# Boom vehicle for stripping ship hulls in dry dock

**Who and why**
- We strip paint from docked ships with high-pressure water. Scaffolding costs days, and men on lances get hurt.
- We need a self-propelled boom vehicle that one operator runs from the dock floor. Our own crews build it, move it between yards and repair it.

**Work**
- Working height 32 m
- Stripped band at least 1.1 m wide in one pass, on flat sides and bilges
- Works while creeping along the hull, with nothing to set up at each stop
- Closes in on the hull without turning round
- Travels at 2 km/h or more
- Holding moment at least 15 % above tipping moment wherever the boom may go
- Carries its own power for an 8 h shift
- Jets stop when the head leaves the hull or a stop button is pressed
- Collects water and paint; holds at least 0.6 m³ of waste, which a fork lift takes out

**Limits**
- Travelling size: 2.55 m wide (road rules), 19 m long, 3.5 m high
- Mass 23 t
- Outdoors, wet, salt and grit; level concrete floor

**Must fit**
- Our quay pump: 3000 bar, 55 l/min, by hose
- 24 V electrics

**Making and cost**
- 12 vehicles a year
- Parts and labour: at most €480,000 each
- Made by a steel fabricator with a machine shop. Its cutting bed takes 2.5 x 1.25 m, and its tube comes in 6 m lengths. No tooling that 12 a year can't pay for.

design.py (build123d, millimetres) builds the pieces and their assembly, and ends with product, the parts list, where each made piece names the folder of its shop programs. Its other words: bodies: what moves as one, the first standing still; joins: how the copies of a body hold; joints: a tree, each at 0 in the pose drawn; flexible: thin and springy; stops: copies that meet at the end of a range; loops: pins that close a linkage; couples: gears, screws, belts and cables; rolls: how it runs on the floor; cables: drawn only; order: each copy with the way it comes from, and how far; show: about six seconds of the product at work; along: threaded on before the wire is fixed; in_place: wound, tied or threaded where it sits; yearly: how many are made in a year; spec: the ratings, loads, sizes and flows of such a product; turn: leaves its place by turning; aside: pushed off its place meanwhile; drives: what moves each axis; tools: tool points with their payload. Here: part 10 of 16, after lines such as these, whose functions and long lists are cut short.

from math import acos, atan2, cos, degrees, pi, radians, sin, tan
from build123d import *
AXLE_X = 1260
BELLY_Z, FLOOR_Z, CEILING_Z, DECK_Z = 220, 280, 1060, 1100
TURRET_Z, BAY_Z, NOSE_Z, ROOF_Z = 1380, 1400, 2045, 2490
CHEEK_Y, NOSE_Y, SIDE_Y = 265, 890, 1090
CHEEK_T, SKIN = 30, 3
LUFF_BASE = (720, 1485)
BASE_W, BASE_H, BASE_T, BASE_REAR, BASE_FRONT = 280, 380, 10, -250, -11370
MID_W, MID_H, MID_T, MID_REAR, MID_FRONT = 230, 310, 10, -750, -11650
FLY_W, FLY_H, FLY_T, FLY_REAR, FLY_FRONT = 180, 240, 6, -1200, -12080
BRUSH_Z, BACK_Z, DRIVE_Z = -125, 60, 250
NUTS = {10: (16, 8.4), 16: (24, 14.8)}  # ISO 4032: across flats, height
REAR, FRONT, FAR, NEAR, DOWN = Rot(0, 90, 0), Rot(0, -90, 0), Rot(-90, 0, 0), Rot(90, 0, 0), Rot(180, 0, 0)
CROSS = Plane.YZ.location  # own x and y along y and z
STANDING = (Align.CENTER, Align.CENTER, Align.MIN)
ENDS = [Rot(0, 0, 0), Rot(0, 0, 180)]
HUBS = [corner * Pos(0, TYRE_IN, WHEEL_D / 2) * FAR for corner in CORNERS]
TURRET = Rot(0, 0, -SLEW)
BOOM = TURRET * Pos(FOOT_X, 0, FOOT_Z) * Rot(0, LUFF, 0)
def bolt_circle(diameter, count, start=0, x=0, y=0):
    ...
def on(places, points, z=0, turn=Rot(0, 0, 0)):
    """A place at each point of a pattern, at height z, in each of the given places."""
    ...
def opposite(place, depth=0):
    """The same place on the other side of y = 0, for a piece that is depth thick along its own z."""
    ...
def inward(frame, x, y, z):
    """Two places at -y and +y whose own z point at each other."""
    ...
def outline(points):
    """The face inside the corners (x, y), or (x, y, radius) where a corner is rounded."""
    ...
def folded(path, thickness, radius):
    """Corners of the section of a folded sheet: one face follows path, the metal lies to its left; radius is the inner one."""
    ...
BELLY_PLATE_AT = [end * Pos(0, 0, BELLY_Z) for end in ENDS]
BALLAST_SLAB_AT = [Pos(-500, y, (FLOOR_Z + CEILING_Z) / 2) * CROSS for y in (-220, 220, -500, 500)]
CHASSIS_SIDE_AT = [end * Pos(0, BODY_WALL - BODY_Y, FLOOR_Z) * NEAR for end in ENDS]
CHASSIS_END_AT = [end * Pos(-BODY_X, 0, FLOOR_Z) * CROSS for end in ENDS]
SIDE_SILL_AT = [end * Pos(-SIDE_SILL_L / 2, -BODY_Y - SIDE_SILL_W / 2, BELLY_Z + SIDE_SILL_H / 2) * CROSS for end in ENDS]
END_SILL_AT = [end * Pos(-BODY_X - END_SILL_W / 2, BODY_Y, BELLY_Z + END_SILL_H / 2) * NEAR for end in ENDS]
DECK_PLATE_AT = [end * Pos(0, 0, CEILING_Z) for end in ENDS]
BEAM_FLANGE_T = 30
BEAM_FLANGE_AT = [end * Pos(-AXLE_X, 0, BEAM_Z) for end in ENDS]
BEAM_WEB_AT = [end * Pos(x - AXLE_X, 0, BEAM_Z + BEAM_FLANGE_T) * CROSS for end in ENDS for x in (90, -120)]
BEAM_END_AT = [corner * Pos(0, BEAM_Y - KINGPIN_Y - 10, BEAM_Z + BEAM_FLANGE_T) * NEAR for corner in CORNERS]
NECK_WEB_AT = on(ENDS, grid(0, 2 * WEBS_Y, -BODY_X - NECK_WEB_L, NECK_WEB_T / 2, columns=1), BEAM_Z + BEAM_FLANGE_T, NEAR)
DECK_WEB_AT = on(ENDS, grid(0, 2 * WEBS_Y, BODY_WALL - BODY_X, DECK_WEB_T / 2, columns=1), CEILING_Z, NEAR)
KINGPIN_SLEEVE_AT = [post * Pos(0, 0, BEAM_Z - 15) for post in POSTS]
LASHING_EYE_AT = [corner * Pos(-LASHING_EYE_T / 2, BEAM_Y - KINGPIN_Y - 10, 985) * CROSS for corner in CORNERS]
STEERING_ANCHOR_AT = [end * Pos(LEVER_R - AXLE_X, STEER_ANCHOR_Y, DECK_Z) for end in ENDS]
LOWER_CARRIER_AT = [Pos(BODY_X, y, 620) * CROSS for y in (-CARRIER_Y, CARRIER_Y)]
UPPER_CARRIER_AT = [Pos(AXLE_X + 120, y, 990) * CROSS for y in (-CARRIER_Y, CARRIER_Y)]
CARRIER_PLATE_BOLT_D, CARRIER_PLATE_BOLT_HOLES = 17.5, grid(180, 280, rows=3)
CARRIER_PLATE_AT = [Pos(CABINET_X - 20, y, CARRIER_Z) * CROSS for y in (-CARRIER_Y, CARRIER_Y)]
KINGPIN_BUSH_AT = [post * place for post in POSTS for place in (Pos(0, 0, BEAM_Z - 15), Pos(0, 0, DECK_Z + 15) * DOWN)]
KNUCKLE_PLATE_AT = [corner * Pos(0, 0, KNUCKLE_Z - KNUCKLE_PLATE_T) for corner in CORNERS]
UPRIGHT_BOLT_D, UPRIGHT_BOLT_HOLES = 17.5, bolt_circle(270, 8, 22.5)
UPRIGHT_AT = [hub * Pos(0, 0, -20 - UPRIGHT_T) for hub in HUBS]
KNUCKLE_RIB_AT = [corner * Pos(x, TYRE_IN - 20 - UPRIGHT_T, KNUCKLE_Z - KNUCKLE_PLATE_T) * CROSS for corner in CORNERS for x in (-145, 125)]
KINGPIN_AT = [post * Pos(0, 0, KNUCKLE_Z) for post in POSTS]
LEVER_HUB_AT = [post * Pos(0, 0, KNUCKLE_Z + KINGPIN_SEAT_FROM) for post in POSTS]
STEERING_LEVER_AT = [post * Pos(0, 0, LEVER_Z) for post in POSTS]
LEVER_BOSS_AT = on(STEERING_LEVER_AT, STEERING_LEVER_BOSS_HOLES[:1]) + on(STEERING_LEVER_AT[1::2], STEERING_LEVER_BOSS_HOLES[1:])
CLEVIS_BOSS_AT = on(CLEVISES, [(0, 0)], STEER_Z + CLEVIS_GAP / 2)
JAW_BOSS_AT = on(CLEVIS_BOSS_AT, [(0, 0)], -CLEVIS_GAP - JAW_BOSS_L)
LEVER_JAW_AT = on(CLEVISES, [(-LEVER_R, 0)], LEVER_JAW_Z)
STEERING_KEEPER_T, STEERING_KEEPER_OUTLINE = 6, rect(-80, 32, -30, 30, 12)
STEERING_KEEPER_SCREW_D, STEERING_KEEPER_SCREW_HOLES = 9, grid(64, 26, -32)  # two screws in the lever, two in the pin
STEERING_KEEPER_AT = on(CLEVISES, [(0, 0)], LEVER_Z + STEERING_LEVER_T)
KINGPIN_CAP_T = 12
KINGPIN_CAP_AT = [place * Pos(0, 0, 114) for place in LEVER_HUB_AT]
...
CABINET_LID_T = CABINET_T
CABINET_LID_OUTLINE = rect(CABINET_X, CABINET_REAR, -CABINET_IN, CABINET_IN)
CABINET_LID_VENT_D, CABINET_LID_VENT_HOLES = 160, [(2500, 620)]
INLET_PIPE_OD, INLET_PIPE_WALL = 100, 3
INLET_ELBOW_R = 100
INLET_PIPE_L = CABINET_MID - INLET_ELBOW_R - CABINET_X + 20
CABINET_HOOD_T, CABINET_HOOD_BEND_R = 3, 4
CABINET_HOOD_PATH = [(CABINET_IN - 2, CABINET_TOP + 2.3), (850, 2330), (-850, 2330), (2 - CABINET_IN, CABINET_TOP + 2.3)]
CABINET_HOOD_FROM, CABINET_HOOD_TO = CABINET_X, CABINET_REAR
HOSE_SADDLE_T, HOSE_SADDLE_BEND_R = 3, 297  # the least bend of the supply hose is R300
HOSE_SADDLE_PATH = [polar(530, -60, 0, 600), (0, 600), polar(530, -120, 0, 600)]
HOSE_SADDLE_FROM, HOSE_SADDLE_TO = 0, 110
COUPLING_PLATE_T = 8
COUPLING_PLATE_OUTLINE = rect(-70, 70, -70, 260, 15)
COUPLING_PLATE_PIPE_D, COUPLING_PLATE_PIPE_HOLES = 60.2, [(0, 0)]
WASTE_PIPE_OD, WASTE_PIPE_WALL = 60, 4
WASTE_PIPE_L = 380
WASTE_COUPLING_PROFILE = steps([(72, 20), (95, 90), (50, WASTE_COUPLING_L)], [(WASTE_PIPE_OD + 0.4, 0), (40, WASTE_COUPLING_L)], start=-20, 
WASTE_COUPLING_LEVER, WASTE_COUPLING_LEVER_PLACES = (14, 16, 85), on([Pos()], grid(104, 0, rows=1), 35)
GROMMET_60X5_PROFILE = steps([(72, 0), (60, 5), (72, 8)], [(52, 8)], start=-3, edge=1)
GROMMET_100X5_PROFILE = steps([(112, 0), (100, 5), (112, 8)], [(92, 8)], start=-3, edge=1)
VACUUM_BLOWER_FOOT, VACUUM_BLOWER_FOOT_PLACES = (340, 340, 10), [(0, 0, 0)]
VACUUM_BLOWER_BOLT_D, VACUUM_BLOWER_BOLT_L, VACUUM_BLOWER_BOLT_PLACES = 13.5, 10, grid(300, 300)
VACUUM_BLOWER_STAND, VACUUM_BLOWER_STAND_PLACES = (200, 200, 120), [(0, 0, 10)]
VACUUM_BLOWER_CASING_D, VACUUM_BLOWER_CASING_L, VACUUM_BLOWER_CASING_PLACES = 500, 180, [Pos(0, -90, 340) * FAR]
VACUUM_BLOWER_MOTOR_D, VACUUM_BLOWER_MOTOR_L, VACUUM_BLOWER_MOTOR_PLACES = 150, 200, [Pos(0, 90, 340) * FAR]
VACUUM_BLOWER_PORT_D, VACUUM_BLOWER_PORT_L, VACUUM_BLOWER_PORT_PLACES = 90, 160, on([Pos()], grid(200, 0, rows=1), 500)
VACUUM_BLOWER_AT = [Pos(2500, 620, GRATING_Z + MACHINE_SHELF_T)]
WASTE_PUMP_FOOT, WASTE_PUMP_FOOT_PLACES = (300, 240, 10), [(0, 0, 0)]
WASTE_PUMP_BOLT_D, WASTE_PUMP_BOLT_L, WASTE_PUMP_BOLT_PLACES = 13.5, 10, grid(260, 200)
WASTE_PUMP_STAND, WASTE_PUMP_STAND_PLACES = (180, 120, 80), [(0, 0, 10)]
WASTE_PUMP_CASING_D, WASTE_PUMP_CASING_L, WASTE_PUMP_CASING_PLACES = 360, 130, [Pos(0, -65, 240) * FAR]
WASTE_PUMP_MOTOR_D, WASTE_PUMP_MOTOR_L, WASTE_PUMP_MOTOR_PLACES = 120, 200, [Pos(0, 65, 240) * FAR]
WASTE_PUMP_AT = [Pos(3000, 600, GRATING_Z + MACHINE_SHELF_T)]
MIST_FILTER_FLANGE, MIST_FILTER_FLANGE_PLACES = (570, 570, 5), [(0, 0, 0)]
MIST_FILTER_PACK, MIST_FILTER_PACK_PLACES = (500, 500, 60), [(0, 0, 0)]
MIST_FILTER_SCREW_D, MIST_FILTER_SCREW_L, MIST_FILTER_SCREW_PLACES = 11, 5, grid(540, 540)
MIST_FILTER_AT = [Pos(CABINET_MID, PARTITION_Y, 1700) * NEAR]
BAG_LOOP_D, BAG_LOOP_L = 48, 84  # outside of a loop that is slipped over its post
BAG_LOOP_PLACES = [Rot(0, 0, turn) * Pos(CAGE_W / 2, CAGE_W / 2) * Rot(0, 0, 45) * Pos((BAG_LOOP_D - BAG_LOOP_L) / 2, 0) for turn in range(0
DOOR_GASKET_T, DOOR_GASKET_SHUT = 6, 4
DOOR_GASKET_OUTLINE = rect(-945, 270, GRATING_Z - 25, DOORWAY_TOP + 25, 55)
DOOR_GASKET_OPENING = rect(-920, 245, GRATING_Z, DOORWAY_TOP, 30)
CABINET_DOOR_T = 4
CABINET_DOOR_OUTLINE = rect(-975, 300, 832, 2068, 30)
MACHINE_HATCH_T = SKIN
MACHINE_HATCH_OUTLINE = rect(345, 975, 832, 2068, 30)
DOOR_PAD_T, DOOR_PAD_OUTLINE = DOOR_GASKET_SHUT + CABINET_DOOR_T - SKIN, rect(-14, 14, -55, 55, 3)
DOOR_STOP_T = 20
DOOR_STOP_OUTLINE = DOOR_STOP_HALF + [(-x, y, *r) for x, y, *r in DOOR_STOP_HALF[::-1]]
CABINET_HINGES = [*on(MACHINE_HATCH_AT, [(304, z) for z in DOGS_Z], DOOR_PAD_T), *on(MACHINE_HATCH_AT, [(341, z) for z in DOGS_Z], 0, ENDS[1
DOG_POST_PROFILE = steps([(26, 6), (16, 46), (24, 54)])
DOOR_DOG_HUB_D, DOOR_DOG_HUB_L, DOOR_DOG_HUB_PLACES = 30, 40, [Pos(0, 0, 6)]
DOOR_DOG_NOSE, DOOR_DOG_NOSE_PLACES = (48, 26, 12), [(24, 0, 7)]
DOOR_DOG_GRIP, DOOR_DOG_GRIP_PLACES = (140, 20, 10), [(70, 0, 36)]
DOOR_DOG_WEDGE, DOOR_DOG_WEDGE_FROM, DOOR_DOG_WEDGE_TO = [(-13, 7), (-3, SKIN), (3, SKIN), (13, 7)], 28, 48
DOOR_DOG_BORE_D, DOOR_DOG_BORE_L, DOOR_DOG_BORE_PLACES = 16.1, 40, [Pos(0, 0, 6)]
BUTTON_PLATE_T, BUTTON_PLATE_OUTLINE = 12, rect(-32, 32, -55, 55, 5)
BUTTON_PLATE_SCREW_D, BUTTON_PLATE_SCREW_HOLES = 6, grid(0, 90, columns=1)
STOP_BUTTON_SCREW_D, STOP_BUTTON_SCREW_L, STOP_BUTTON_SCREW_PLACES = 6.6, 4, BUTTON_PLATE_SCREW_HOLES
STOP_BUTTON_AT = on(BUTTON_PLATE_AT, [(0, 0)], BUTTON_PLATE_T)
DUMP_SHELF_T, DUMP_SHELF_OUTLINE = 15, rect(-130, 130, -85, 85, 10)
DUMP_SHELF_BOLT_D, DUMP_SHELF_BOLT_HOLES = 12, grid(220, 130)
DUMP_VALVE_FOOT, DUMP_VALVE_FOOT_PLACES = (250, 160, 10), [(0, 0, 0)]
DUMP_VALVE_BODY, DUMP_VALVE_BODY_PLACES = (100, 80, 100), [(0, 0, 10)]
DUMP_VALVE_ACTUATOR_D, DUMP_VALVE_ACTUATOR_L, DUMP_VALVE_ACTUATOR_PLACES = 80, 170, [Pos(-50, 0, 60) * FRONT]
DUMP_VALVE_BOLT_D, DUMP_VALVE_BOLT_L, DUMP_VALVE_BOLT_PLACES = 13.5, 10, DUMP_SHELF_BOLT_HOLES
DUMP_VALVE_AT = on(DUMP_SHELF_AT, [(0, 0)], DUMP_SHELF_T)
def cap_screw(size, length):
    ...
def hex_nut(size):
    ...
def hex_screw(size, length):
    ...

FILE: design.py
def make_cabinet_rear():
    """Near half of the rear wall."""
    with BuildPart() as part:
        with BuildSketch():
            add(outline(CABINET_REAR_OUTLINE))
        extrude(amount=CABINET_REAR_T)
    return part.part


def make_cabinet_far_rear():
    """Far half, with the mullion that shuts the filter chamber off from the machine room."""
    with BuildPart() as part:
        with BuildSketch():
            add(outline(CABINET_FAR_REAR_OUTLINE))
            add(outline(CABINET_FAR_REAR_HATCH), mode=Mode.SUBTRACT)
            with Locations(*CABINET_FAR_REAR_HOSE_HOLES):
                Circle(CABINET_FAR_REAR_HOSE_D / 2, mode=Mode.SUBTRACT)
        extrude(amount=CABINET_FAR_REAR_T)
    return part.part


def make_cabinet_lid():
    with BuildPart() as part:
        with BuildSketch():
            add(outline(CABINET_LID_OUTLINE))
            with Locations(*CABINET_LID_VENT_HOLES):
                Circle(CABINET_LID_VENT_D / 2, mode=Mode.SUBTRACT)
        extrude(amount=CABINET_LID_T)
    return part.part


def make_inlet_pipe():
    """DN 100; it ends over the bag."""
    with BuildPart() as part:
        with BuildSketch():
            Circle(INLET_PIPE_OD / 2)
            Circle(INLET_PIPE_OD / 2 - INLET_PIPE_WALL, mode=Mode.SUBTRACT)
        extrude(amount=INLET_PIPE_L)
    return part.part


def make_inlet_elbow():
    """The inner one turns the slurry down into the middle of the bag; the loop of the suction hose hangs from the outer one."""
    with BuildPart() as part:
        with BuildSketch():
            Circle(INLET_PIPE_OD / 2)
            Circle(INLET_PIPE_OD / 2 - INLET_PIPE_WALL, mode=Mode.SUBTRACT)
        revolve(axis=Axis((0, -INLET_ELBOW_R, 0), (1, 0, 0)), revolution_arc=90)
    return part.part


def make_cabinet_hood():
    with BuildPart() as part:
        with BuildSketch(Plane.XY.offset(CABINET_HOOD_FROM)):
            add(outline(folded(CABINET_HOOD_PATH, CABINET_HOOD_T, CABINET_HOOD_BEND_R)))
        extrude(amount=CABINET_HOOD_TO - CABINET_HOOD_FROM)
    return part.part


def make_hose_saddle():
    with BuildPart() as part:
        with BuildSketch(Plane.XY.offset(HOSE_SADDLE_FROM)):
            add(outline(folded(HOSE_SADDLE_PATH, HOSE_SADDLE_T, HOSE_SADDLE_BEND_R)))
        extrude(amount=HOSE_SADDLE_TO - HOSE_SADDLE_FROM)
    return part.part


def make_coupling_plate():
    with BuildPart() as part:
        with BuildSketch():
            add(outline(COUPLING_PLATE_OUTLINE))
            with Locations(*COUPLING_PLATE_PIPE_HOLES):
                Circle(COUPLING_PLATE_PIPE_D / 2, mode=Mode.SUBTRACT)
        extrude(amount=COUPLING_PLATE_T)
    return part.part


def make_waste_pipe():
    with BuildPart() as part:
        with BuildSketch():
            Circle(WASTE_PIPE_OD / 2)
            Circle(WASTE_PIPE_OD / 2 - WASTE_PIPE_WALL, mode=Mode.SUBTRACT)
        extrude(amount=WASTE_PIPE_L)
    return part.part


def make_waste_coupling():
    with BuildPart() as part:
        with BuildSketch(Plane.XZ):
            add(outline(WASTE_COUPLING_PROFILE))
        revolve(axis=Axis.Z)
        with Locations(*WASTE_COUPLING_LEVER_PLACES):
            Box(*WASTE_COUPLING_LEVER, align=STANDING)
    return part.part


def make_grommet_60x5():
    with BuildPart() as part:
        with BuildSketch(Plane.XZ):
            add(outline(GROMMET_60X5_PROFILE))
        revolve(axis=Axis.Z)
    return part.part


def make_grommet_100x5():
    with BuildPart() as part:
        with BuildSketch(Plane.XZ):
            add(outline(GROMMET_100X5_PROFILE))
        revolve(axis=Axis.Z)
    return part.part


def make_vacuum_blower():
    with BuildPart() as part:
        with Locations(*VACUUM_BLOWER_FOOT_PLACES):
            Box(*VACUUM_BLOWER_FOOT, align=STANDING)
        with Locations(*VACUUM_BLOWER_BOLT_PLACES):
            Cylinder(VACUUM_BLOWER_BOLT_D / 2, VACUUM_BLOWER_BOLT_L, align=STANDING, mode=Mode.SUBTRACT)
        with Locations(*VACUUM_BLOWER_STAND_PLACES):
            Box(*VACUUM_BLOWER_STAND, align=STANDING)
        with Locations(*VACUUM_BLOWER_CASING_PLACES):
            Cylinder(VACUUM_BLOWER_CASING_D / 2, VACUUM_BLOWER_CASING_L, align=STANDING)
        with Locations(*VACUUM_BLOWER_MOTOR_PLACES):
            Cylinder(VACUUM_BLOWER_MOTOR_D / 2, VACUUM_BLOWER_MOTOR_L, align=STANDING)
        with Locations(*VACUUM_BLOWER_PORT_PLACES):
            Cylinder(VACUUM_BLOWER_PORT_D / 2, VACUUM_BLOWER_PORT_L, align=STANDING)
    return part.part

def make_waste_pump():
    with BuildPart() as part:
        with Locations(*WASTE_PUMP_FOOT_PLACES):
            Box(*WASTE_PUMP_FOOT, align=STANDING)
        with Locations(*WASTE_PUMP_BOLT_PLACES):
            Cylinder(WASTE_PUMP_BOLT_D / 2, WASTE_PUMP_BOLT_L, align=STANDING, mode=Mode.SUBTRACT)
        with Locations(*WASTE_PUMP_STAND_PLACES):
            Box(*WASTE_PUMP_STAND, align=STANDING)
        with Locations(*WASTE_PUMP_CASING_PLACES):
            Cylinder(WASTE_PUMP_CASING_D / 2, WASTE_PUMP_CASING_L, align=STANDING)
        with Locations(*WASTE_PUMP_MOTOR_PLACES):
            Cylinder(WASTE_PUMP_MOTOR_D / 2, WASTE_PUMP_MOTOR_L, align=STANDING)
    return part.part


def make_mist_filter():
    with BuildPart() as part:
        with Locations(*MIST_FILTER_FLANGE_PLACES):
            Box(*MIST_FILTER_FLANGE, align=STANDING)
        with Locations(*MIST_FILTER_PACK_PLACES):
            Box(*MIST_FILTER_PACK, align=STANDING)
        with Locations(*MIST_FILTER_SCREW_PLACES):
            Cylinder(MIST_FILTER_SCREW_D / 2, MIST_FILTER_SCREW_L, align=STANDING, mode=Mode.SUBTRACT)
    return part.part


def make_filter_bag():
    """Hangs open by four webbing loops from the posts of the tray, and comes out with it."""
    with BuildPart() as part:
        with BuildSketch(Plane.XY.offset(BAG_H)):
            with Locations(*BAG_LOOP_PLACES):
                SlotOverall(BAG_LOOP_L, BAG_LOOP_D)
                SlotOverall(BAG_LOOP_L - 2 * BAG_CLOTH_T, BAG_LOOP_D - 2 * BAG_CLOTH_T, mode=Mode.SUBTRACT)
        extrude(amount=-BAG_LOOP_H)
        with BuildSketch():
            RectangleRounded(BAG_W, BAG_W, BAG_CORNER_R)
        extrude(amount=BAG_H)
        with BuildSketch(Plane.XY.offset(BAG_CLOTH_T)):
            RectangleRounded(BAG_W - 2 * BAG_CLOTH_T, BAG_W - 2 * BAG_CLOTH_T, BAG_CORNER_R - BAG_CLOTH_T)
        extrude(amount=BAG_H, mode=Mode.SUBTRACT)
    return part.part


def make_door_gasket():
    """Closed-cell; the dogs squeeze it by a third."""
    with BuildPart() as part:
        with BuildSketch():
            add(outline(DOOR_GASKET_OUTLINE))
            add(outline(DOOR_GASKET_OPENING), mode=Mode.SUBTRACT)
        extrude(amount=DOOR_GASKET_T)
    return part.part


def make_cabinet_door():
    """Hinged; two dogs press it on its gasket, and the vacuum draws it tight."""
    with BuildPart() as part:
        with BuildSketch():
            add(outline(CABINET_DOOR_OUTLINE))
        extrude(amount=CABINET_DOOR_T)
    return part.part


def make_machine_hatch():
    """Hinged, and shut by two dogs."""
    with BuildPart() as part:
        with BuildSketch():
            add(outline(MACHINE_HATCH_OUTLINE))
        extrude(amount=MACHINE_HATCH_T)
    return part.part


def make_door_pad():
    """Raises the hinges and dogs of the bag door by its gasket."""
    with BuildPart() as part:
        with BuildSketch():
            add(outline(DOOR_PAD_OUTLINE))
        extrude(amount=DOOR_PAD_T)
    return part.part


def make_door_stop():
    """Stands between bag door and hatch; each meets it when open square."""
    with BuildPart() as part:
        with BuildSketch():
            add(outline(DOOR_STOP_OUTLINE))
        extrude(amount=DOOR_STOP_T)
    return part.part


def make_dog_post():
    with BuildPart() as part:
        with BuildSketch(Plane.XZ):
            add(outline(DOG_POST_PROFILE))
        revolve(axis=Axis.Z)
    return part.part


def make_door_dog():
    with BuildPart() as part:
        with Locations(*DOOR_DOG_HUB_PLACES):
            Cylinder(DOOR_DOG_HUB_D / 2, DOOR_DOG_HUB_L, align=STANDING)
        with Locations(*DOOR_DOG_NOSE_PLACES):
            Box(*DOOR_DOG_NOSE, align=STANDING)
        with Locations(*DOOR_DOG_GRIP_PLACES):
            Box(*DOOR_DOG_GRIP, align=STANDING)
        with BuildSketch(Plane.YZ.offset(DOOR_DOG_WEDGE_FROM)):
            add(outline(DOOR_DOG_WEDGE))
        extrude(amount=DOOR_DOG_WEDGE_TO - DOOR_DOG_WEDGE_FROM, dir=(1, 0, 0))
        with Locations(*DOOR_DOG_BORE_PLACES):
            Cylinder(DOOR_DOG_BORE_D / 2, DOOR_DOG_BORE_L, align=STANDING, mode=Mode.SUBTRACT)
    return part.part


def make_button_plate():
    with BuildPart() as part:
        with BuildSketch():
            add(outline(BUTTON_PLATE_OUTLINE))
            with Locations(*BUTTON_PLATE_SCREW_HOLES):
                Circle(BUTTON_PLATE_SCREW_D / 2, mode=Mode.SUBTRACT)
        extrude(amount=BUTTON_PLATE_T)
    return part.part


def make_dump_shelf():
    with BuildPart() as part:
        with BuildSketch():
            add(outline(DUMP_SHELF_OUTLINE))
            with Locations(*DUMP_SHELF_BOLT_HOLES):
                Circle(DUMP_SHELF_BOLT_D / 2, mode=Mode.SUBTRACT)
        extrude(amount=DUMP_SHELF_T)
    return part.part


def make_dump_valve():
    """Without current its spring shuts off the boom and lets both hoses down to the dock floor."""
    with BuildPart() as part:
        with Locations(*DUMP_VALVE_FOOT_PLACES):
            Box(*DUMP_VALVE_FOOT, align=STANDING)
        with Locations(*DUMP_VALVE_BODY_PLACES):
            Box(*DUMP_VALVE_BODY, align=STANDING)
        with Locations(*DUMP_VALVE_ACTUATOR_PLACES):
            Cylinder(DUMP_VALVE_ACTUATOR_D / 2, DUMP_VALVE_ACTUATOR_L, align=STANDING)
        with Locations(*DUMP_VALVE_BOLT_PLACES):
            Cylinder(DUMP_VALVE_BOLT_D / 2, DUMP_VALVE_BOLT_L, align=STANDING, mode=Mode.SUBTRACT)
    return part.part


def make_hex_bolt_m20x45():
    return hex_screw(20, 45)


def make_cap_screw_m16x80():
    return cap_screw(16, 80)


def make_hex_bolt_m20x40():
    return hex_screw(20, 40)


def make_hex_bolt_m12x30():
    return hex_screw(12, 30)


def make_cap_screw_m3x8():
    return cap_screw(3, 8)


def make_cap_screw_m4x20():
    return cap_screw(4, 20)


def make_cap_screw_m6x12():
    return cap_screw(6, 12)


def make_cap_screw_m20x140():
    return cap_screw(20, 140)


def make_cap_screw_m20x90():
    return cap_screw(20, 90)


def make_hex_bolt_m10x25():
    return hex_screw(10, 25)


def make_cap_screw_m16x60():
    return cap_screw(16, 60)


def make_hex_bolt_m12x40():
    return hex_screw(12, 40)


def make_hex_bolt_m12x25():
    return hex_screw(12, 25)


def make_cap_screw_m8x20():
    return cap_screw(8, 20)


def make_cap_screw_m8x45():
    return cap_screw(8, 45)


def make_cap_screw_m12x65():
    return cap_screw(12, 65)


def make_cap_screw_m10x50():
    return cap_screw(10, 50)


def make_hex_bolt_m16x35():
    return hex_screw(16, 35)


def make_hex_bolt_m16x30():
    return hex_screw(16, 30)


def make_nut_m16():
    return hex_nut(16)


def make_cap_screw_m8x30():
    return cap_screw(8, 30)


def make_hex_bolt_m8x30():
    return hex_screw(8, 30)


def make_hex_bolt_m8x20():
    return hex_screw(8, 20)


def make_hex_bolt_m8x25():
    return hex_screw(8, 25)


def make_hex_bolt_m8x16():
    return hex_screw(8, 16)


def make_hex_bolt_m16x45():
    return hex_screw(16, 45)


def make_nut_m10():
    return hex_nut(10)


def make_cap_screw_m12x40():
    return cap_screw(12, 40)


def make_cap_screw_m12x16():
    return cap_screw(12, 16)


def make_cap_screw_m6x10():
    return cap_screw(6, 10)


def make_cap_screw_m10x16():
    return cap_screw(10, 16)


def make_cap_screw_m8x25():
    return cap_screw(8, 25)


def make_cap_screw_m10x25():
    return cap_screw(10, 25)


def make_cap_screw_m16x100():
    return cap_screw(16, 100)


def copies(name, first, last):
    return [f"{name}-{k}" for k in range(first, last + 1)]


# ==== Where every copy stands, in the order of its number
PLACES = {
    "Belly plate": BELLY_PLATE_AT,
    "Ballast slab": BALLAST_SLAB_AT,
    "Chassis side": CHASSIS_SIDE_AT,
    "Chassis end": CHASSIS_END_AT,
    "Side sill": SIDE_SILL_AT,
    "End sill": END_SILL_AT,
    "Deck plate": DECK_PLATE_AT,
    "Beam flange": [
        *BEAM_FLANGE_AT,
        *[end * Pos(-AXLE_X, 0, DECK_Z - BEAM_FLANGE_T) for end in ENDS],
    ],
    "Beam web": BEAM_WEB_AT,
    "Beam end": BEAM_END_AT,
    "Neck web": NECK_WEB_AT,
    "Deck web": DECK_WEB_AT,
    "Kingpin sleeve": KINGPIN_SLEEVE_AT,
    "Lashing eye": LASHING_EYE_AT,
    "Steering anchor": STEERING_ANCHOR_AT,
    "Lower carrier": LOWER_CARRIER_AT,
    "Upper carrier": UPPER_CARRIER_AT,
    "Carrier plate": CARRIER_PLATE_AT,
    "Kingpin bush": KINGPIN_BUSH_AT,
    "Knuckle plate": KNUCKLE_PLATE_AT,
    "Upright": UPRIGHT_AT,
    "Hub ring": UPRIGHT_AT,
    "Knuckle rib": KNUCKLE_RIB_AT,
    "Kingpin": KINGPIN_AT,
    "Kingpin collar": KINGPIN_AT,
    "Lever hub": LEVER_HUB_AT,
    "Steering lever": STEERING_LEVER_AT,
    "Lever boss": LEVER_BOSS_AT,
    "Clevis boss": CLEVIS_BOSS_AT,
    "Jaw boss": JAW_BOSS_AT,
    "Lever jaw": LEVER_JAW_AT,
    "Steering keeper": STEERING_KEEPER_AT,
    "Kingpin cap": KINGPIN_CAP_AT,
    "Hex bolt M20x45": on(KINGPIN_CAP_AT, [(0, 0)], KINGPIN_CAP_T),
    "Track rod": TRACK_ROD_AT,
    "Rod end": ROD_END_AT,
    "Steering barrel": STEERING_BARREL_AT,
    "Steering rod": STEERING_ROD_AT,
    "Circlip 50": [
        *CIRCLIP_50_AT,
        *on(TRACK_PIN_AT, [(0, 0)], TRACK_PIN_GRIP),
    ],
    "Steering pin": STEERING_PIN_AT,
    "Track pin": TRACK_PIN_AT,
    "Hub drive case": HUBS,
    "Hub drive output": HUBS,
    "Cap screw M16x80": on(UPRIGHT_AT, UPRIGHT_BOLT_HOLES, 0, DOWN),
    "Wheel rim": HUBS,
    "Wheel disc": WHEEL_DISC_AT,
    "Tyre": HUBS,
    "Hex bolt M20x40": on(WHEEL_DISC_AT, WHEEL_DISC_BOLT_HOLES, WHEEL_DISC_T),
    "Valve block": [
        *VALVE_BLOCK_AT,
        TURRET * Pos(*VALVES_XY, BAY_Z),
    ],
    "Hex bolt M12x30": [
        *on(VALVE_BLOCK_AT, VALVE_BLOCK_BOLT_PLACES, 10),
        *[BASE_FRONT_TUBE_AT[0] * place for place in BASE_FRONT_TUBE_ANCHOR_HOLES],
        *on([TURRET], [NOSE_POST, *HOUSING_POSTS], TURRET_Z, DOWN),
        *on([TURRET], [(x, -y) for x, y in [NOSE_POST, *HOUSING_POSTS]], TURRET_Z, DOWN),
    ],
    "Node box": [
        NODES[0],
        NODES[1],
        NODES[2],
    ],
    "Driver board": [
        *on([NODES[0]], [(0, 0)], 14),
        *on([NODES[1]], [(0, 0)], 14),
        *on([NODES[2]], [(0, 0)], 14),
    ],
    "Node lid": [
        *on([NODES[0]], [(0, 0)], NODE_BOX_SHELL_TO),
        *on([NODES[1]], [(0, 0)], NODE_BOX_SHELL_TO),
        *on([NODES[2]], [(0, 0)], NODE_BOX_SHELL_TO),
    ],
    "Node gasket": on(NODES, [(0, 0)], NODE_BOX_SHELL_TO),
    "Cap screw M3x8": [
        *on([NODES[0]], DRIVER_BOARD_SCREW_HOLES, 14 + DRIVER_BOARD_T),
        *on([NODES[1]], DRIVER_BOARD_SCREW_HOLES, 14 + DRIVER_BOARD_T),
        *on([NODES[2]], DRIVER_BOARD_SCREW_HOLES, 14 + DRIVER_BOARD_T),
    ],
    "Cap screw M4x20": [
        *on([NODES[0]], NODE_LID_SCREW_HOLES, NODE_BOX_SHELL_TO + NODE_LID_T),
        *on([NODES[1]], NODE_LID_SCREW_HOLES, NODE_BOX_SHELL_TO + NODE_LID_T),
        *on([NODES[2]], NODE_LID_SCREW_HOLES, NODE_BOX_SHELL_TO + NODE_LID_T),
    ],
    "Cap screw M6x12": [
        *on([NODES[0]], NODE_BOX_BOLT_PLACES, 4),
        *on(SIDE_LATCHES, CHASSIS_LATCH_SCREW_PLACES, 4),
        *on(END_LATCHES, CHASSIS_LATCH_SCREW_PLACES, 4),
        *on([NODES[1]], NODE_BOX_BOLT_PLACES, 4),
        *on(BOOM_ANGLE_SENSOR_AT, BOOM_ANGLE_SENSOR_SCREW_PLACES, 4),
        *on(NEAR_LATCHES[:1], PADDLE_LATCH_SCREW_PLACES, 4),
        *on(NEAR_LATCHES[1:], PADDLE_LATCH_SCREW_PLACES, 4),
        *NEAR_PANEL_SCREWS,
        *on([TURRET * NOSE_FACE], LOUVRE_SCREWS, LOUVRE_T),
        *on(FAR_LATCHES[:1], PADDLE_LATCH_SCREW_PLACES, 4),
        *on(FAR_LATCHES[1:], PADDLE_LATCH_SCREW_PLACES, 4),
        *FAR_PANEL_SCREWS,
        *on([TURRET * opposite(NOSE_FACE) * DOWN], LOUVRE_SCREWS, LOUVRE_T),
        *on(BEACON_AT, BEACON_SCREW_PLACES, 4),
        *on(BRUSH_FLANGE_AT, BRUSH_FLANGE_SCREW_HOLES, BRUSH_FLANGE_T),
        *on(STOP_BUTTON_AT, STOP_BUTTON_SCREW_PLACES, 4),
        *on(HAND_HOLE_COVER_AT, HAND_HOLE_COVER_SCREW_HOLES, HAND_HOLE_COVER_T),
        *on(LENGTH_REEL_AT, LENGTH_REEL_SCREW_PLACES, 4),
    ],
    "Hinge post": [
        *SIDE_HINGES,
        *END_HINGES,
        *NEAR_HINGES,
        *FAR_HINGES,
        *CABINET_HINGES,
    ],
    "Chassis hinge leaf": [
        *SIDE_HINGES,
        *END_HINGES,
    ],
    "Housing hinge leaf": [
        *NEAR_HINGES,
        *FAR_HINGES,
        *CABINET_HINGES,
    ],
    "Paddle latch": [
        *NEAR_LATCHES[:1],
        *NEAR_LATCHES[1:],
        *FAR_LATCHES[:1],
        *FAR_LATCHES[1:],
    ],
    "Chassis latch": [
        *SIDE_LATCHES,
        *END_LATCHES,
    ],
    "Latch bolt": [
        *on(SIDE_LATCHES, [(CHASSIS_LATCH_MOUTH, 0)]),
        *on(END_LATCHES, [(CHASSIS_LATCH_MOUTH, 0)]),
        *on(NEAR_LATCHES[:1], [(PADDLE_LATCH_MOUTH, 0)]),
        *on(NEAR_LATCHES[1:], [(PADDLE_LATCH_MOUTH, 0)]),
        *on(FAR_LATCHES[:1], [(PADDLE_LATCH_MOUTH, 0)]),
        *on(FAR_LATCHES[1:], [(PADDLE_LATCH_MOUTH, 0)]),
    ],
    "Side keeper": SIDE_KEEPER_AT,
    "End keeper": END_KEEPER_AT,
    "Side door": SIDE_DOOR_AT,
    "Rivet nut": [
        *on(SIDE_LATCHES, CHASSIS_LATCH_SCREW_PLACES),
        *on(END_LATCHES, CHASSIS_LATCH_SCREW_PLACES),
        *on(NEAR_PANEL_SCREWS, [(0, 0)], -SKIN),
        *on([TURRET * NOSE_FACE], LOUVRE_SCREWS),
        *on(NEAR_LATCHES[:1], PADDLE_LATCH_SCREW_PLACES),
        *on(NEAR_LATCHES[1:], PADDLE_LATCH_SCREW_PLACES),
        *on(FAR_PANEL_SCREWS, [(0, 0)], -SKIN),
        *on([TURRET * opposite(NOSE_FACE) * DOWN], LOUVRE_SCREWS),
        *on(FAR_LATCHES[:1], PADDLE_LATCH_SCREW_PLACES),
        *on(FAR_LATCHES[1:], PADDLE_LATCH_SCREW_PLACES),
        *on([TURRET], FAR_ROOF_BEACON_HOLES, ROOF_Z),
    ],
    "End door": END_FACES,
    "Door strip": DOOR_STRIP_AT,
    "Grommet 100x20": GROMMET_100X20_AT,
    "Grommet 60x40": GROMMET_60X40_AT,
    "Ring seat": RING_SEAT_AT,
    "Slewing ring outer": SLEWING_RING_OUTER_AT,
    "Slewing ring inner": SLEWING_RING_INNER_AT,
    "Cap screw M20x140": on(SLEWING_RING_OUTER_AT, SLEWING_RING_OUTER_BOLT_PLACES, 105),
    "Turret base": TURRET_BASE_AT,
    "Pilot ring": PILOT_RING_AT,
    "Luff lug": LUFF_LUG_AT,
    "Lug boss": inward(TURRET, LUFF_BASE[0], 41 + LUFF_LUG_T, LUFF_BASE[1]),
    "Rear cheek": REAR_CHEEK_AT,
    "Front cheek": FRONT_CHEEK_AT,
    "Front tie": FRONT_TIE_AT,
    "Tie rib": TIE_RIB_AT,
    "Rear tie": REAR_TIE_AT,
    "Foot boss": FOOT_BOSS_AT,
    "Valve bay floor": VALVE_BAY_FLOOR_AT,
    "Engine bay floor": ENGINE_BAY_FLOOR_AT,
    "Control bay floor": CONTROL_BAY_FLOOR_AT,
    "Fuel bay floor": FUEL_BAY_FLOOR_AT,
    "Counterweight": COUNTERWEIGHT_AT,
    "Cap screw M20x90": on(TURRET_BASE_AT, TURRET_BOLTS, TURRET_BASE_T),
    "Hex bolt M10x25": [
        *[place * DOWN for x, z in REAR_CHEEK_EARTH_HOLES for place in inward(TURRET, x, CHEEK_Y, z)],
        *on(MIST_FILTER_AT, MIST_FILTER_SCREW_PLACES, 5),
    ],
    "Slew drive case": SLEW_DRIVE_CASE_AT,
    "Slew pinion": SLEW_DRIVE_CASE_AT,
    "Cap screw M16x60": on(SLEW_DRIVE_CASE_AT, SLEW_DRIVE_CASE_BOLT_PLACES, 25),
    "Diesel engine": DIESEL_ENGINE_AT,
    "Hydraulic pump": HYDRAULIC_PUMP_AT,
    "Hex bolt M12x40": [
        *on(HYDRAULIC_PUMP_AT, HYDRAULIC_PUMP_BOLT_PLACES, 20),
        *on(WRIST_FLANGE_AT, WRIST_FLANGE_BOLT_HOLES, WRIST_FLANGE_T),
    ],

    "Hex bolt M12x25": [
        *on(DIESEL_ENGINE_AT, DIESEL_ENGINE_BOLT_PLACES, 10),
        *on(COOLER_AT, COOLER_BOLT_PLACES, 10),
        *on([TURRET * Pos(*VALVES_XY, BAY_Z)], VALVE_BLOCK_BOLT_PLACES, 10),
        *on(TANKS, TANK_FLOOR_BOLT_HOLES, TANK_FLOOR_T),
        *on(BATTERY_AT, BATTERY_BOLT_PLACES, 10),
        *on(CONTROL_CABINET_AT, CONTROL_CABINET_BOLT_PLACES, 10),
        *[FLY_REAR_TUBE_AT[0] * place for place in FLY_REAR_TUBE_ANCHOR_HOLES],
        *on(TIP_VALVE_BLOCK_AT, TIP_VALVE_BLOCK_BOLT_PLACES, 10),
        *on(VACUUM_BLOWER_AT, VACUUM_BLOWER_BOLT_PLACES, 10),
        *on(WASTE_PUMP_AT, WASTE_PUMP_BOLT_PLACES, 10),
        *on(DUMP_VALVE_AT, DUMP_VALVE_BOLT_PLACES, 10),
    ],
    "Cooler": COOLER_AT,
    "Tank floor": TANKS,
    "Tank wall": TANK_WALL_AT,
    "Tank top": TANK_TOP_AT,
    "Tank head": TANK_HEAD_AT,
    "Cap screw M8x20": [
        *on(TANK_HEAD_AT, TANK_TOP_SCREW_HOLES, 10),
        *on(SPINDLE_MOTOR_AT, SPINDLE_MOTOR_SCREW_PLACES, 12),
        *on(SWIVEL_BODY_AT, SWIVEL_BODY_SCREW_PLACES, 10),
    ],
    "Battery": BATTERY_AT,
    "Control cabinet": CONTROL_CABINET_AT,
    "Luff barrel": LUFF_BARREL_AT,
    "Luff mouth": LUFF_MOUTH_AT,
    "Luff cap": LUFF_CAP_AT,
    "Luff eye": LUFF_EYE_AT,
    "Valve pad": VALVE_PAD_AT,
    "Luff valve": LUFF_VALVE_AT,
    "Cap screw M8x45": on(LUFF_VALVE_AT, LUFF_VALVE_SCREW_PLACES, 30),
    "Luff bush": [
        *LUFF_EYE_AT,
        *on(LUFF_EYE_AT, [(0, 0)], LUFF_EYE_T, DOWN),
    ],
    "Luff rod": LUFF_ROD_AT,
    "Rod foot": ROD_FOOT_AT,
    "Rod plug": ROD_PLUG_AT,
    "Rod saddle": ROD_SADDLE_AT,
    "Rod cross tube": ROD_CROSS_TUBE_AT,
    "Foot bush": [
        *FOOT_BUSH_AT,
        *inward(BOOM, 0, 200, 0),
    ],
    "Luff gland": LUFF_GLAND_AT,
    "Rod seal": ROD_SEAL_AT,
    "Rod wiper": ROD_WIPER_AT,
    "Gland O-ring": GLAND_O_RING_AT,
    "Luff piston": LUFF_PISTON_AT,
    "Piston seal": PISTON_SEAL_AT,
    "Guide ring": GUIDE_RING_AT,
    "Piston O-ring": PISTON_O_RING_AT,
    "Cap screw M12x65": on(LUFF_PISTON_AT, bolt_circle(125, 6), 16, DOWN),
    "Cap screw M10x50": [LUFF_GLAND_AT[0] * place for place in LUFF_GLAND_SCREW_HOLES],
    "Luff base pin": LUFF_BASE_PIN_AT,
    "Pin keeper": [
        *LUFF_BASE_PIN_ENDS,
        *FOOT_PIN_ENDS,
        *LUFF_TOP_PIN_ENDS,
    ],
    "Grease nipple": GREASE_NIPPLE_AT,
    "Hex bolt M16x35": [
        *on(LUFF_BASE_PIN_ENDS, [(0, 0)], PIN_KEEPER_T),
        *[MIDDLE_REAR_TUBE_AT[0] * place for place in MIDDLE_REAR_TUBE_RAM_HOLES],
        *on(FOOT_PIN_ENDS, [(0, 0)], PIN_KEEPER_T),
        *on(LUFF_TOP_PIN_ENDS, [(0, 0)], PIN_KEEPER_T),
    ],
    "Hex bolt M16x30": on(CASTORS, [(0, 0)], BACK_Z),
    "Wear pad": [
        *on(MID_REAR_PADS[:4], [(0, 0)], WEAR_PAD_SHIM_T),
        *on(FLY_REAR_PADS[:4], [(0, 0)], WEAR_PAD_SHIM_T),
        *on(MID_FRONT_PADS[:4], [(0, 0)], WEAR_PAD_SHIM_T),
        *on(BASE_FRONT_PADS[:4], [(0, 0)], WEAR_PAD_SHIM_T),
    ],
    "Wear pad shim": [
        *MID_REAR_PADS[:4],
        *FLY_REAR_PADS[:4],
        *MID_FRONT_PADS[:4],
        *BASE_FRONT_PADS[:4],
    ],
    "Side pad": [
        *on(MID_REAR_PADS[4:], [(0, 0)], SIDE_PAD_SHIM_T),
        *on(FLY_REAR_PADS[4:], [(0, 0)], SIDE_PAD_SHIM_T),
        *on(MID_FRONT_PADS[4:], [(0, 0)], SIDE_PAD_SHIM_T),
        *on(BASE_FRONT_PADS[4:], [(0, 0)], SIDE_PAD_SHIM_T),
    ],
    "Side pad shim": [
        *MID_REAR_PADS[4:],
        *FLY_REAR_PADS[4:],
        *MID_FRONT_PADS[4:],
        *BASE_FRONT_PADS[4:],
    ],
    "Base rear tube": BASE_REAR_TUBE_AT,
    "Base front tube": BASE_FRONT_TUBE_AT,
    "Base collar": BASE_COLLAR_AT,
    "Base collar side": BASE_COLLAR_SIDE_AT,
    "Boom end plate": BOOM_END_PLATE_AT,
    "Rope adjuster M16": ROPE_ADJUSTER_M16_AT,
    "Nut M16": [
        *on(BOOM_END_PLATE_AT, BOOM_END_PLATE_ROPE_HOLES, BOOM_END_PLATE_T, Rot(0, 0, 30)),
        *on(CASTOR_POST_AT, [(0, 0)], -NUTS[16][1]),
        *on(BOOM_END_PLATE_AT, BOOM_END_PLATE_ROPE_HOLES, 0, DOWN),
    ],
    "Foot plate": FOOT_PLATE_AT,
    "Foot tube": FOOT_TUBE_AT,
    "Luff plate": LUFF_PLATE_AT,
    "Luff boss": LUFF_BOSS_AT,
    "Luff web": LUFF_WEB_AT,
    "Rest plate": REST_PLATE_AT,
    "Pipe arm": PIPE_ARM_AT,
    "Pipe saddle": PIPE_CLAMPS,
    "Tray arm": TRAY_ARM_AT,
    "Hose tray": HOSE_TRAY_AT,
    "Trough arm": TROUGH_ARM_AT,
    "Chain trough": CHAIN_TROUGH_AT,
    "Outer pipe": OUTER_PIPE_AT,
    "Outer pipe gland": OUTER_PIPE_GLAND_AT,
    "Outer guide ring": OUTER_GUIDE_RING_AT,
    "Outer pipe seal": OUTER_PIPE_SEAL_AT,
    "Pipe cap": PIPE_CLAMPS,
    "Cap screw M8x30": [clamp * place for clamp in PIPE_CLAMPS for place in PIPE_CAP_SCREW_HOLES],
    "Middle rear tube": MIDDLE_REAR_TUBE_AT,
    "Middle front tube": MIDDLE_FRONT_TUBE_AT,
    "Middle collar": MIDDLE_COLLAR_AT,
    "Middle collar side": MIDDLE_COLLAR_SIDE_AT,
    "Sheave lug": SHEAVE_LUG_AT,
    "Carrier arm": CARRIER_ARM_AT,
    "Chain carrier": CHAIN_CARRIER_AT,
    "Push tube": PUSH_TUBE_AT,
    "Push post": PUSH_POST_AT,
    "Push gusset": PUSH_GUSSET_AT,
    "Post splice": POST_SPLICE_AT,
    "Post cap": POST_CAP_AT,
    "Carrier bridge": CARRIER_BRIDGE_AT,
    "Carrier gusset": CARRIER_GUSSET_AT,
    "Arm gusset": ARM_GUSSET_AT,
    "Carrier skid": CARRIER_SKID_AT,
    "Skid sleeve": [CHAIN_CARRIER_AT[0] * hole for hole in CHAIN_CARRIER_SKID_HOLES],
    "Chain end": CHAIN_END_AT,
    "Middle pipe bracket": MIDDLE_PIPE_BRACKET_AT,
    "Middle pipe": MIDDLE_PIPE_AT,
    "Middle pipe mount": MIDDLE_PIPE_MOUNT_AT,
    "Middle pipe clip": MIDDLE_PIPE_MOUNT_AT,
    "Middle tail ring": MIDDLE_TAIL_RING_AT,
    "Middle pipe gland": MIDDLE_PIPE_GLAND_AT,
    "Middle guide ring": MIDDLE_GUIDE_RING_AT,
    "Middle pipe seal": MIDDLE_PIPE_SEAL_AT,
    "Return sheave": RETURN_SHEAVE_AT,
    "Return pin": RETURN_PIN_AT,
    "Circlip 25": [
        *CIRCLIP_25_AT,
        *on(PRESS_BASE_PIN_AT, [(0, 0)], PRESS_BASE_PIN_GRIP),
        *on(PRESS_ROD_PIN_AT, [(0, 0)], PRESS_ROD_PIN_GRIP),
    ],
    "Hex bolt M8x30": [
        *on(MID_REAR_PADS[:4], PAD_SCREWS, -MID_T, DOWN),
        *on(MID_FRONT_PADS[:4], PAD_SCREWS, -MID_T, DOWN),
        *on(BASE_FRONT_PADS[:4], PAD_SCREWS, -BASE_T, DOWN),
    ],
    "Hex bolt M8x20": [
        *on(MID_REAR_PADS[4:], PAD_SCREWS, -MID_T, DOWN),
        *on(MID_FRONT_PADS[4:], PAD_SCREWS, -MID_T, DOWN),
        *on(BASE_FRONT_PADS[4:], PAD_SCREWS, -BASE_T, DOWN),
        *on(MOTOR_SLIDE_AT, MOTOR_SLIDE_SLOT_PLACES, MOTOR_SLIDE_T),
        *on(STEERING_KEEPER_AT, STEERING_KEEPER_SCREW_HOLES, STEERING_KEEPER_T),
    ],
    "Fly rear tube": FLY_REAR_TUBE_AT,
    "Fly front tube": FLY_FRONT_TUBE_AT,
    "Tip plate": TIP_PLATE_AT,
    "Tip doubler": TIP_DOUBLER_AT,
    "Guard post": GUARD_POST_AT,
    "Guard bow": GUARD_BOW_AT,
    "Valve shelf": VALVE_SHELF_AT,
    "Inner pipe bracket": INNER_PIPE_BRACKET_AT,
    "Inner pipe": INNER_PIPE_AT,
    "Inner pipe mount": INNER_PIPE_MOUNT_AT,
    "Inner pipe clip": INNER_PIPE_MOUNT_AT,
    "Inner tail ring": INNER_TAIL_RING_AT,
    "Hex bolt M8x25": [
        *on(FLY_REAR_PADS[:4], PAD_SCREWS, -FLY_T, DOWN),
        *on(LUFF_BASE_PIN_ENDS + FOOT_PIN_ENDS + LUFF_TOP_PIN_ENDS, PIN_KEEPER_LOCK_HOLES, PIN_KEEPER_T),
    ],
    "Hex bolt M8x16": on(FLY_REAR_PADS[4:], PAD_SCREWS, -FLY_T, DOWN),
    "Telescope barrel": TELESCOPE_BARREL_AT,
    "Telescope rod": TELESCOPE_ROD_AT,
    "Ram shim": RAM_SHIM_AT,
    "Ram shoe": RAM_SHOE_AT,
    "Shoe sleeve": on(RAM_SHOE_AT, RAM_SHOE_SCREW_HOLES),
    "Cap screw M6x30": [
        *on(RAM_SHOE_AT, RAM_SHOE_SCREW_HOLES, RAM_SHOE_T),
        *[CHAIN_CARRIER_AT[0] * hole * Pos(0, 0, CARRIER_SKID_GRIP) for hole in CHAIN_CARRIER_SKID_HOLES],
    ],
    "Extend sheave": EXTEND_SHEAVE_AT,
    "Sheave pin": SHEAVE_PIN_AT,
    "Circlip 40": [
        *CIRCLIP_40_AT,
        *on(CRANK_PIN_AT, [(0, 0)], CRANK_PIN_GRIP),
        *on(TIP_PIN_AT, [(0, 0)], TIP_PIN_GRIP),
        *on([LINK_PIN], [(0, 0)], CRANK_PIN_GRIP),
    ],
    "Fly anchor": FLY_ANCHOR_AT,
    "Ram rest": RAM_REST_AT,
    "Rest sleeve": on(RAM_REST_AT, RAM_REST_SCREW_HOLES),
    "Cap screw M6x16": on(RAM_REST_AT, RAM_REST_SCREW_HOLES, RAM_REST_T),
    "Rope terminal M16": [FLY_ANCHOR_AT[0] * place for place in FLY_ANCHOR_EXTEND_HOLES],
    "Rope terminal M10": [FLY_ANCHOR_AT[0] * place for place in FLY_ANCHOR_RETURN_HOLES],
    "Hex bolt M16x45": [
        *on(BOOM_END_PLATE_AT, BOOM_END_PLATE_RAM_HOLES, BOOM_END_PLATE_T),
        *on(CARRIER_PLATE_AT, CARRIER_PLATE_BOLT_HOLES, 0, DOWN),
    ],
    "Mouth anchor": MOUTH_ANCHOR_AT,
    "Rope adjuster M10": ROPE_ADJUSTER_M10_AT,
    "Nut M10": [
        *on(ROPE_ADJUSTER_M10_AT, [(0, 0)], -MOUTH_ANCHOR_L, DOWN),
        *ROPE_ADJUSTER_M10_AT,
    ],
    "Boom angle sensor": BOOM_ANGLE_SENSOR_AT,
    "Hand hole cover": HAND_HOLE_COVER_AT,
    "Length reel": LENGTH_REEL_AT,
    "Foot pin": FOOT_PIN_AT,
    "Luff top pin": LUFF_TOP_PIN_AT,
    "Near hood": NEAR_HOOD_AT,
    "Far hood": FAR_HOOD_AT,
    "Near front door": NEAR_FRONT_DOOR_AT,
    "Far front door": FAR_FRONT_DOOR_AT,
    "Near roof": NEAR_ROOF_AT,
    "Far roof": FAR_ROOF_AT,
    "Tail panel": [
        TURRET * Pos(0, 0, TURRET_Z),
        TURRET * opposite(Pos(0, 0, TURRET_Z), TAIL_PANEL_TO),
    ],
    "Inner panel": [
        TURRET * Pos(0, -CHEEK_Y) * NEAR,
        TURRET * opposite(Pos(0, -CHEEK_Y) * NEAR, SKIN),
    ],
    "Side panel": [TURRET * SIDE_FACE * Pos(0, 0, -SKIN)],
    "Hinge plate": HINGE_PLATE_AT,
    "Engine panel": ENGINE_PANEL_AT,
    "Rear door": [
        TURRET * SIDE_FACE * Pos(0, 0, -SKIN),
        TURRET * opposite(SIDE_FACE * Pos(0, 0, -SKIN), SKIN),
    ],
    "Housing post": [
        TURRET * Pos(*HOUSING_POSTS[2], BAY_Z + POST_FOOT_T),
        TURRET * opposite(Pos(*HOUSING_POSTS[2], BAY_Z + POST_FOOT_T), HOUSING_POST_L),
    ],
    "Panel post": [
        TURRET * Pos(*HOUSING_POSTS[0], BAY_Z + POST_FOOT_T), TURRET * Pos(*HOUSING_POSTS[1], ROOF_Z - SKIN) * Rot(0, 180, 0),
        TURRET * opposite(Pos(*HOUSING_POSTS[0], BAY_Z + POST_FOOT_T),
            HOUSING_POST_L), TURRET * opposite(Pos(*HOUSING_POSTS[1], ROOF_Z - SKIN) * Rot(0, 180, 0), HOUSING_POST_L),
    ],
    "Door keeper": [
        *on(NEAR_LATCHES[1:], [(PADDLE_LATCH_MOUTH + KEEPER_GAP, 0)], -7, CROSS),
        *on(FAR_LATCHES[1:], [(PADDLE_LATCH_MOUTH + KEEPER_GAP, 0)], -7, CROSS),
    ],
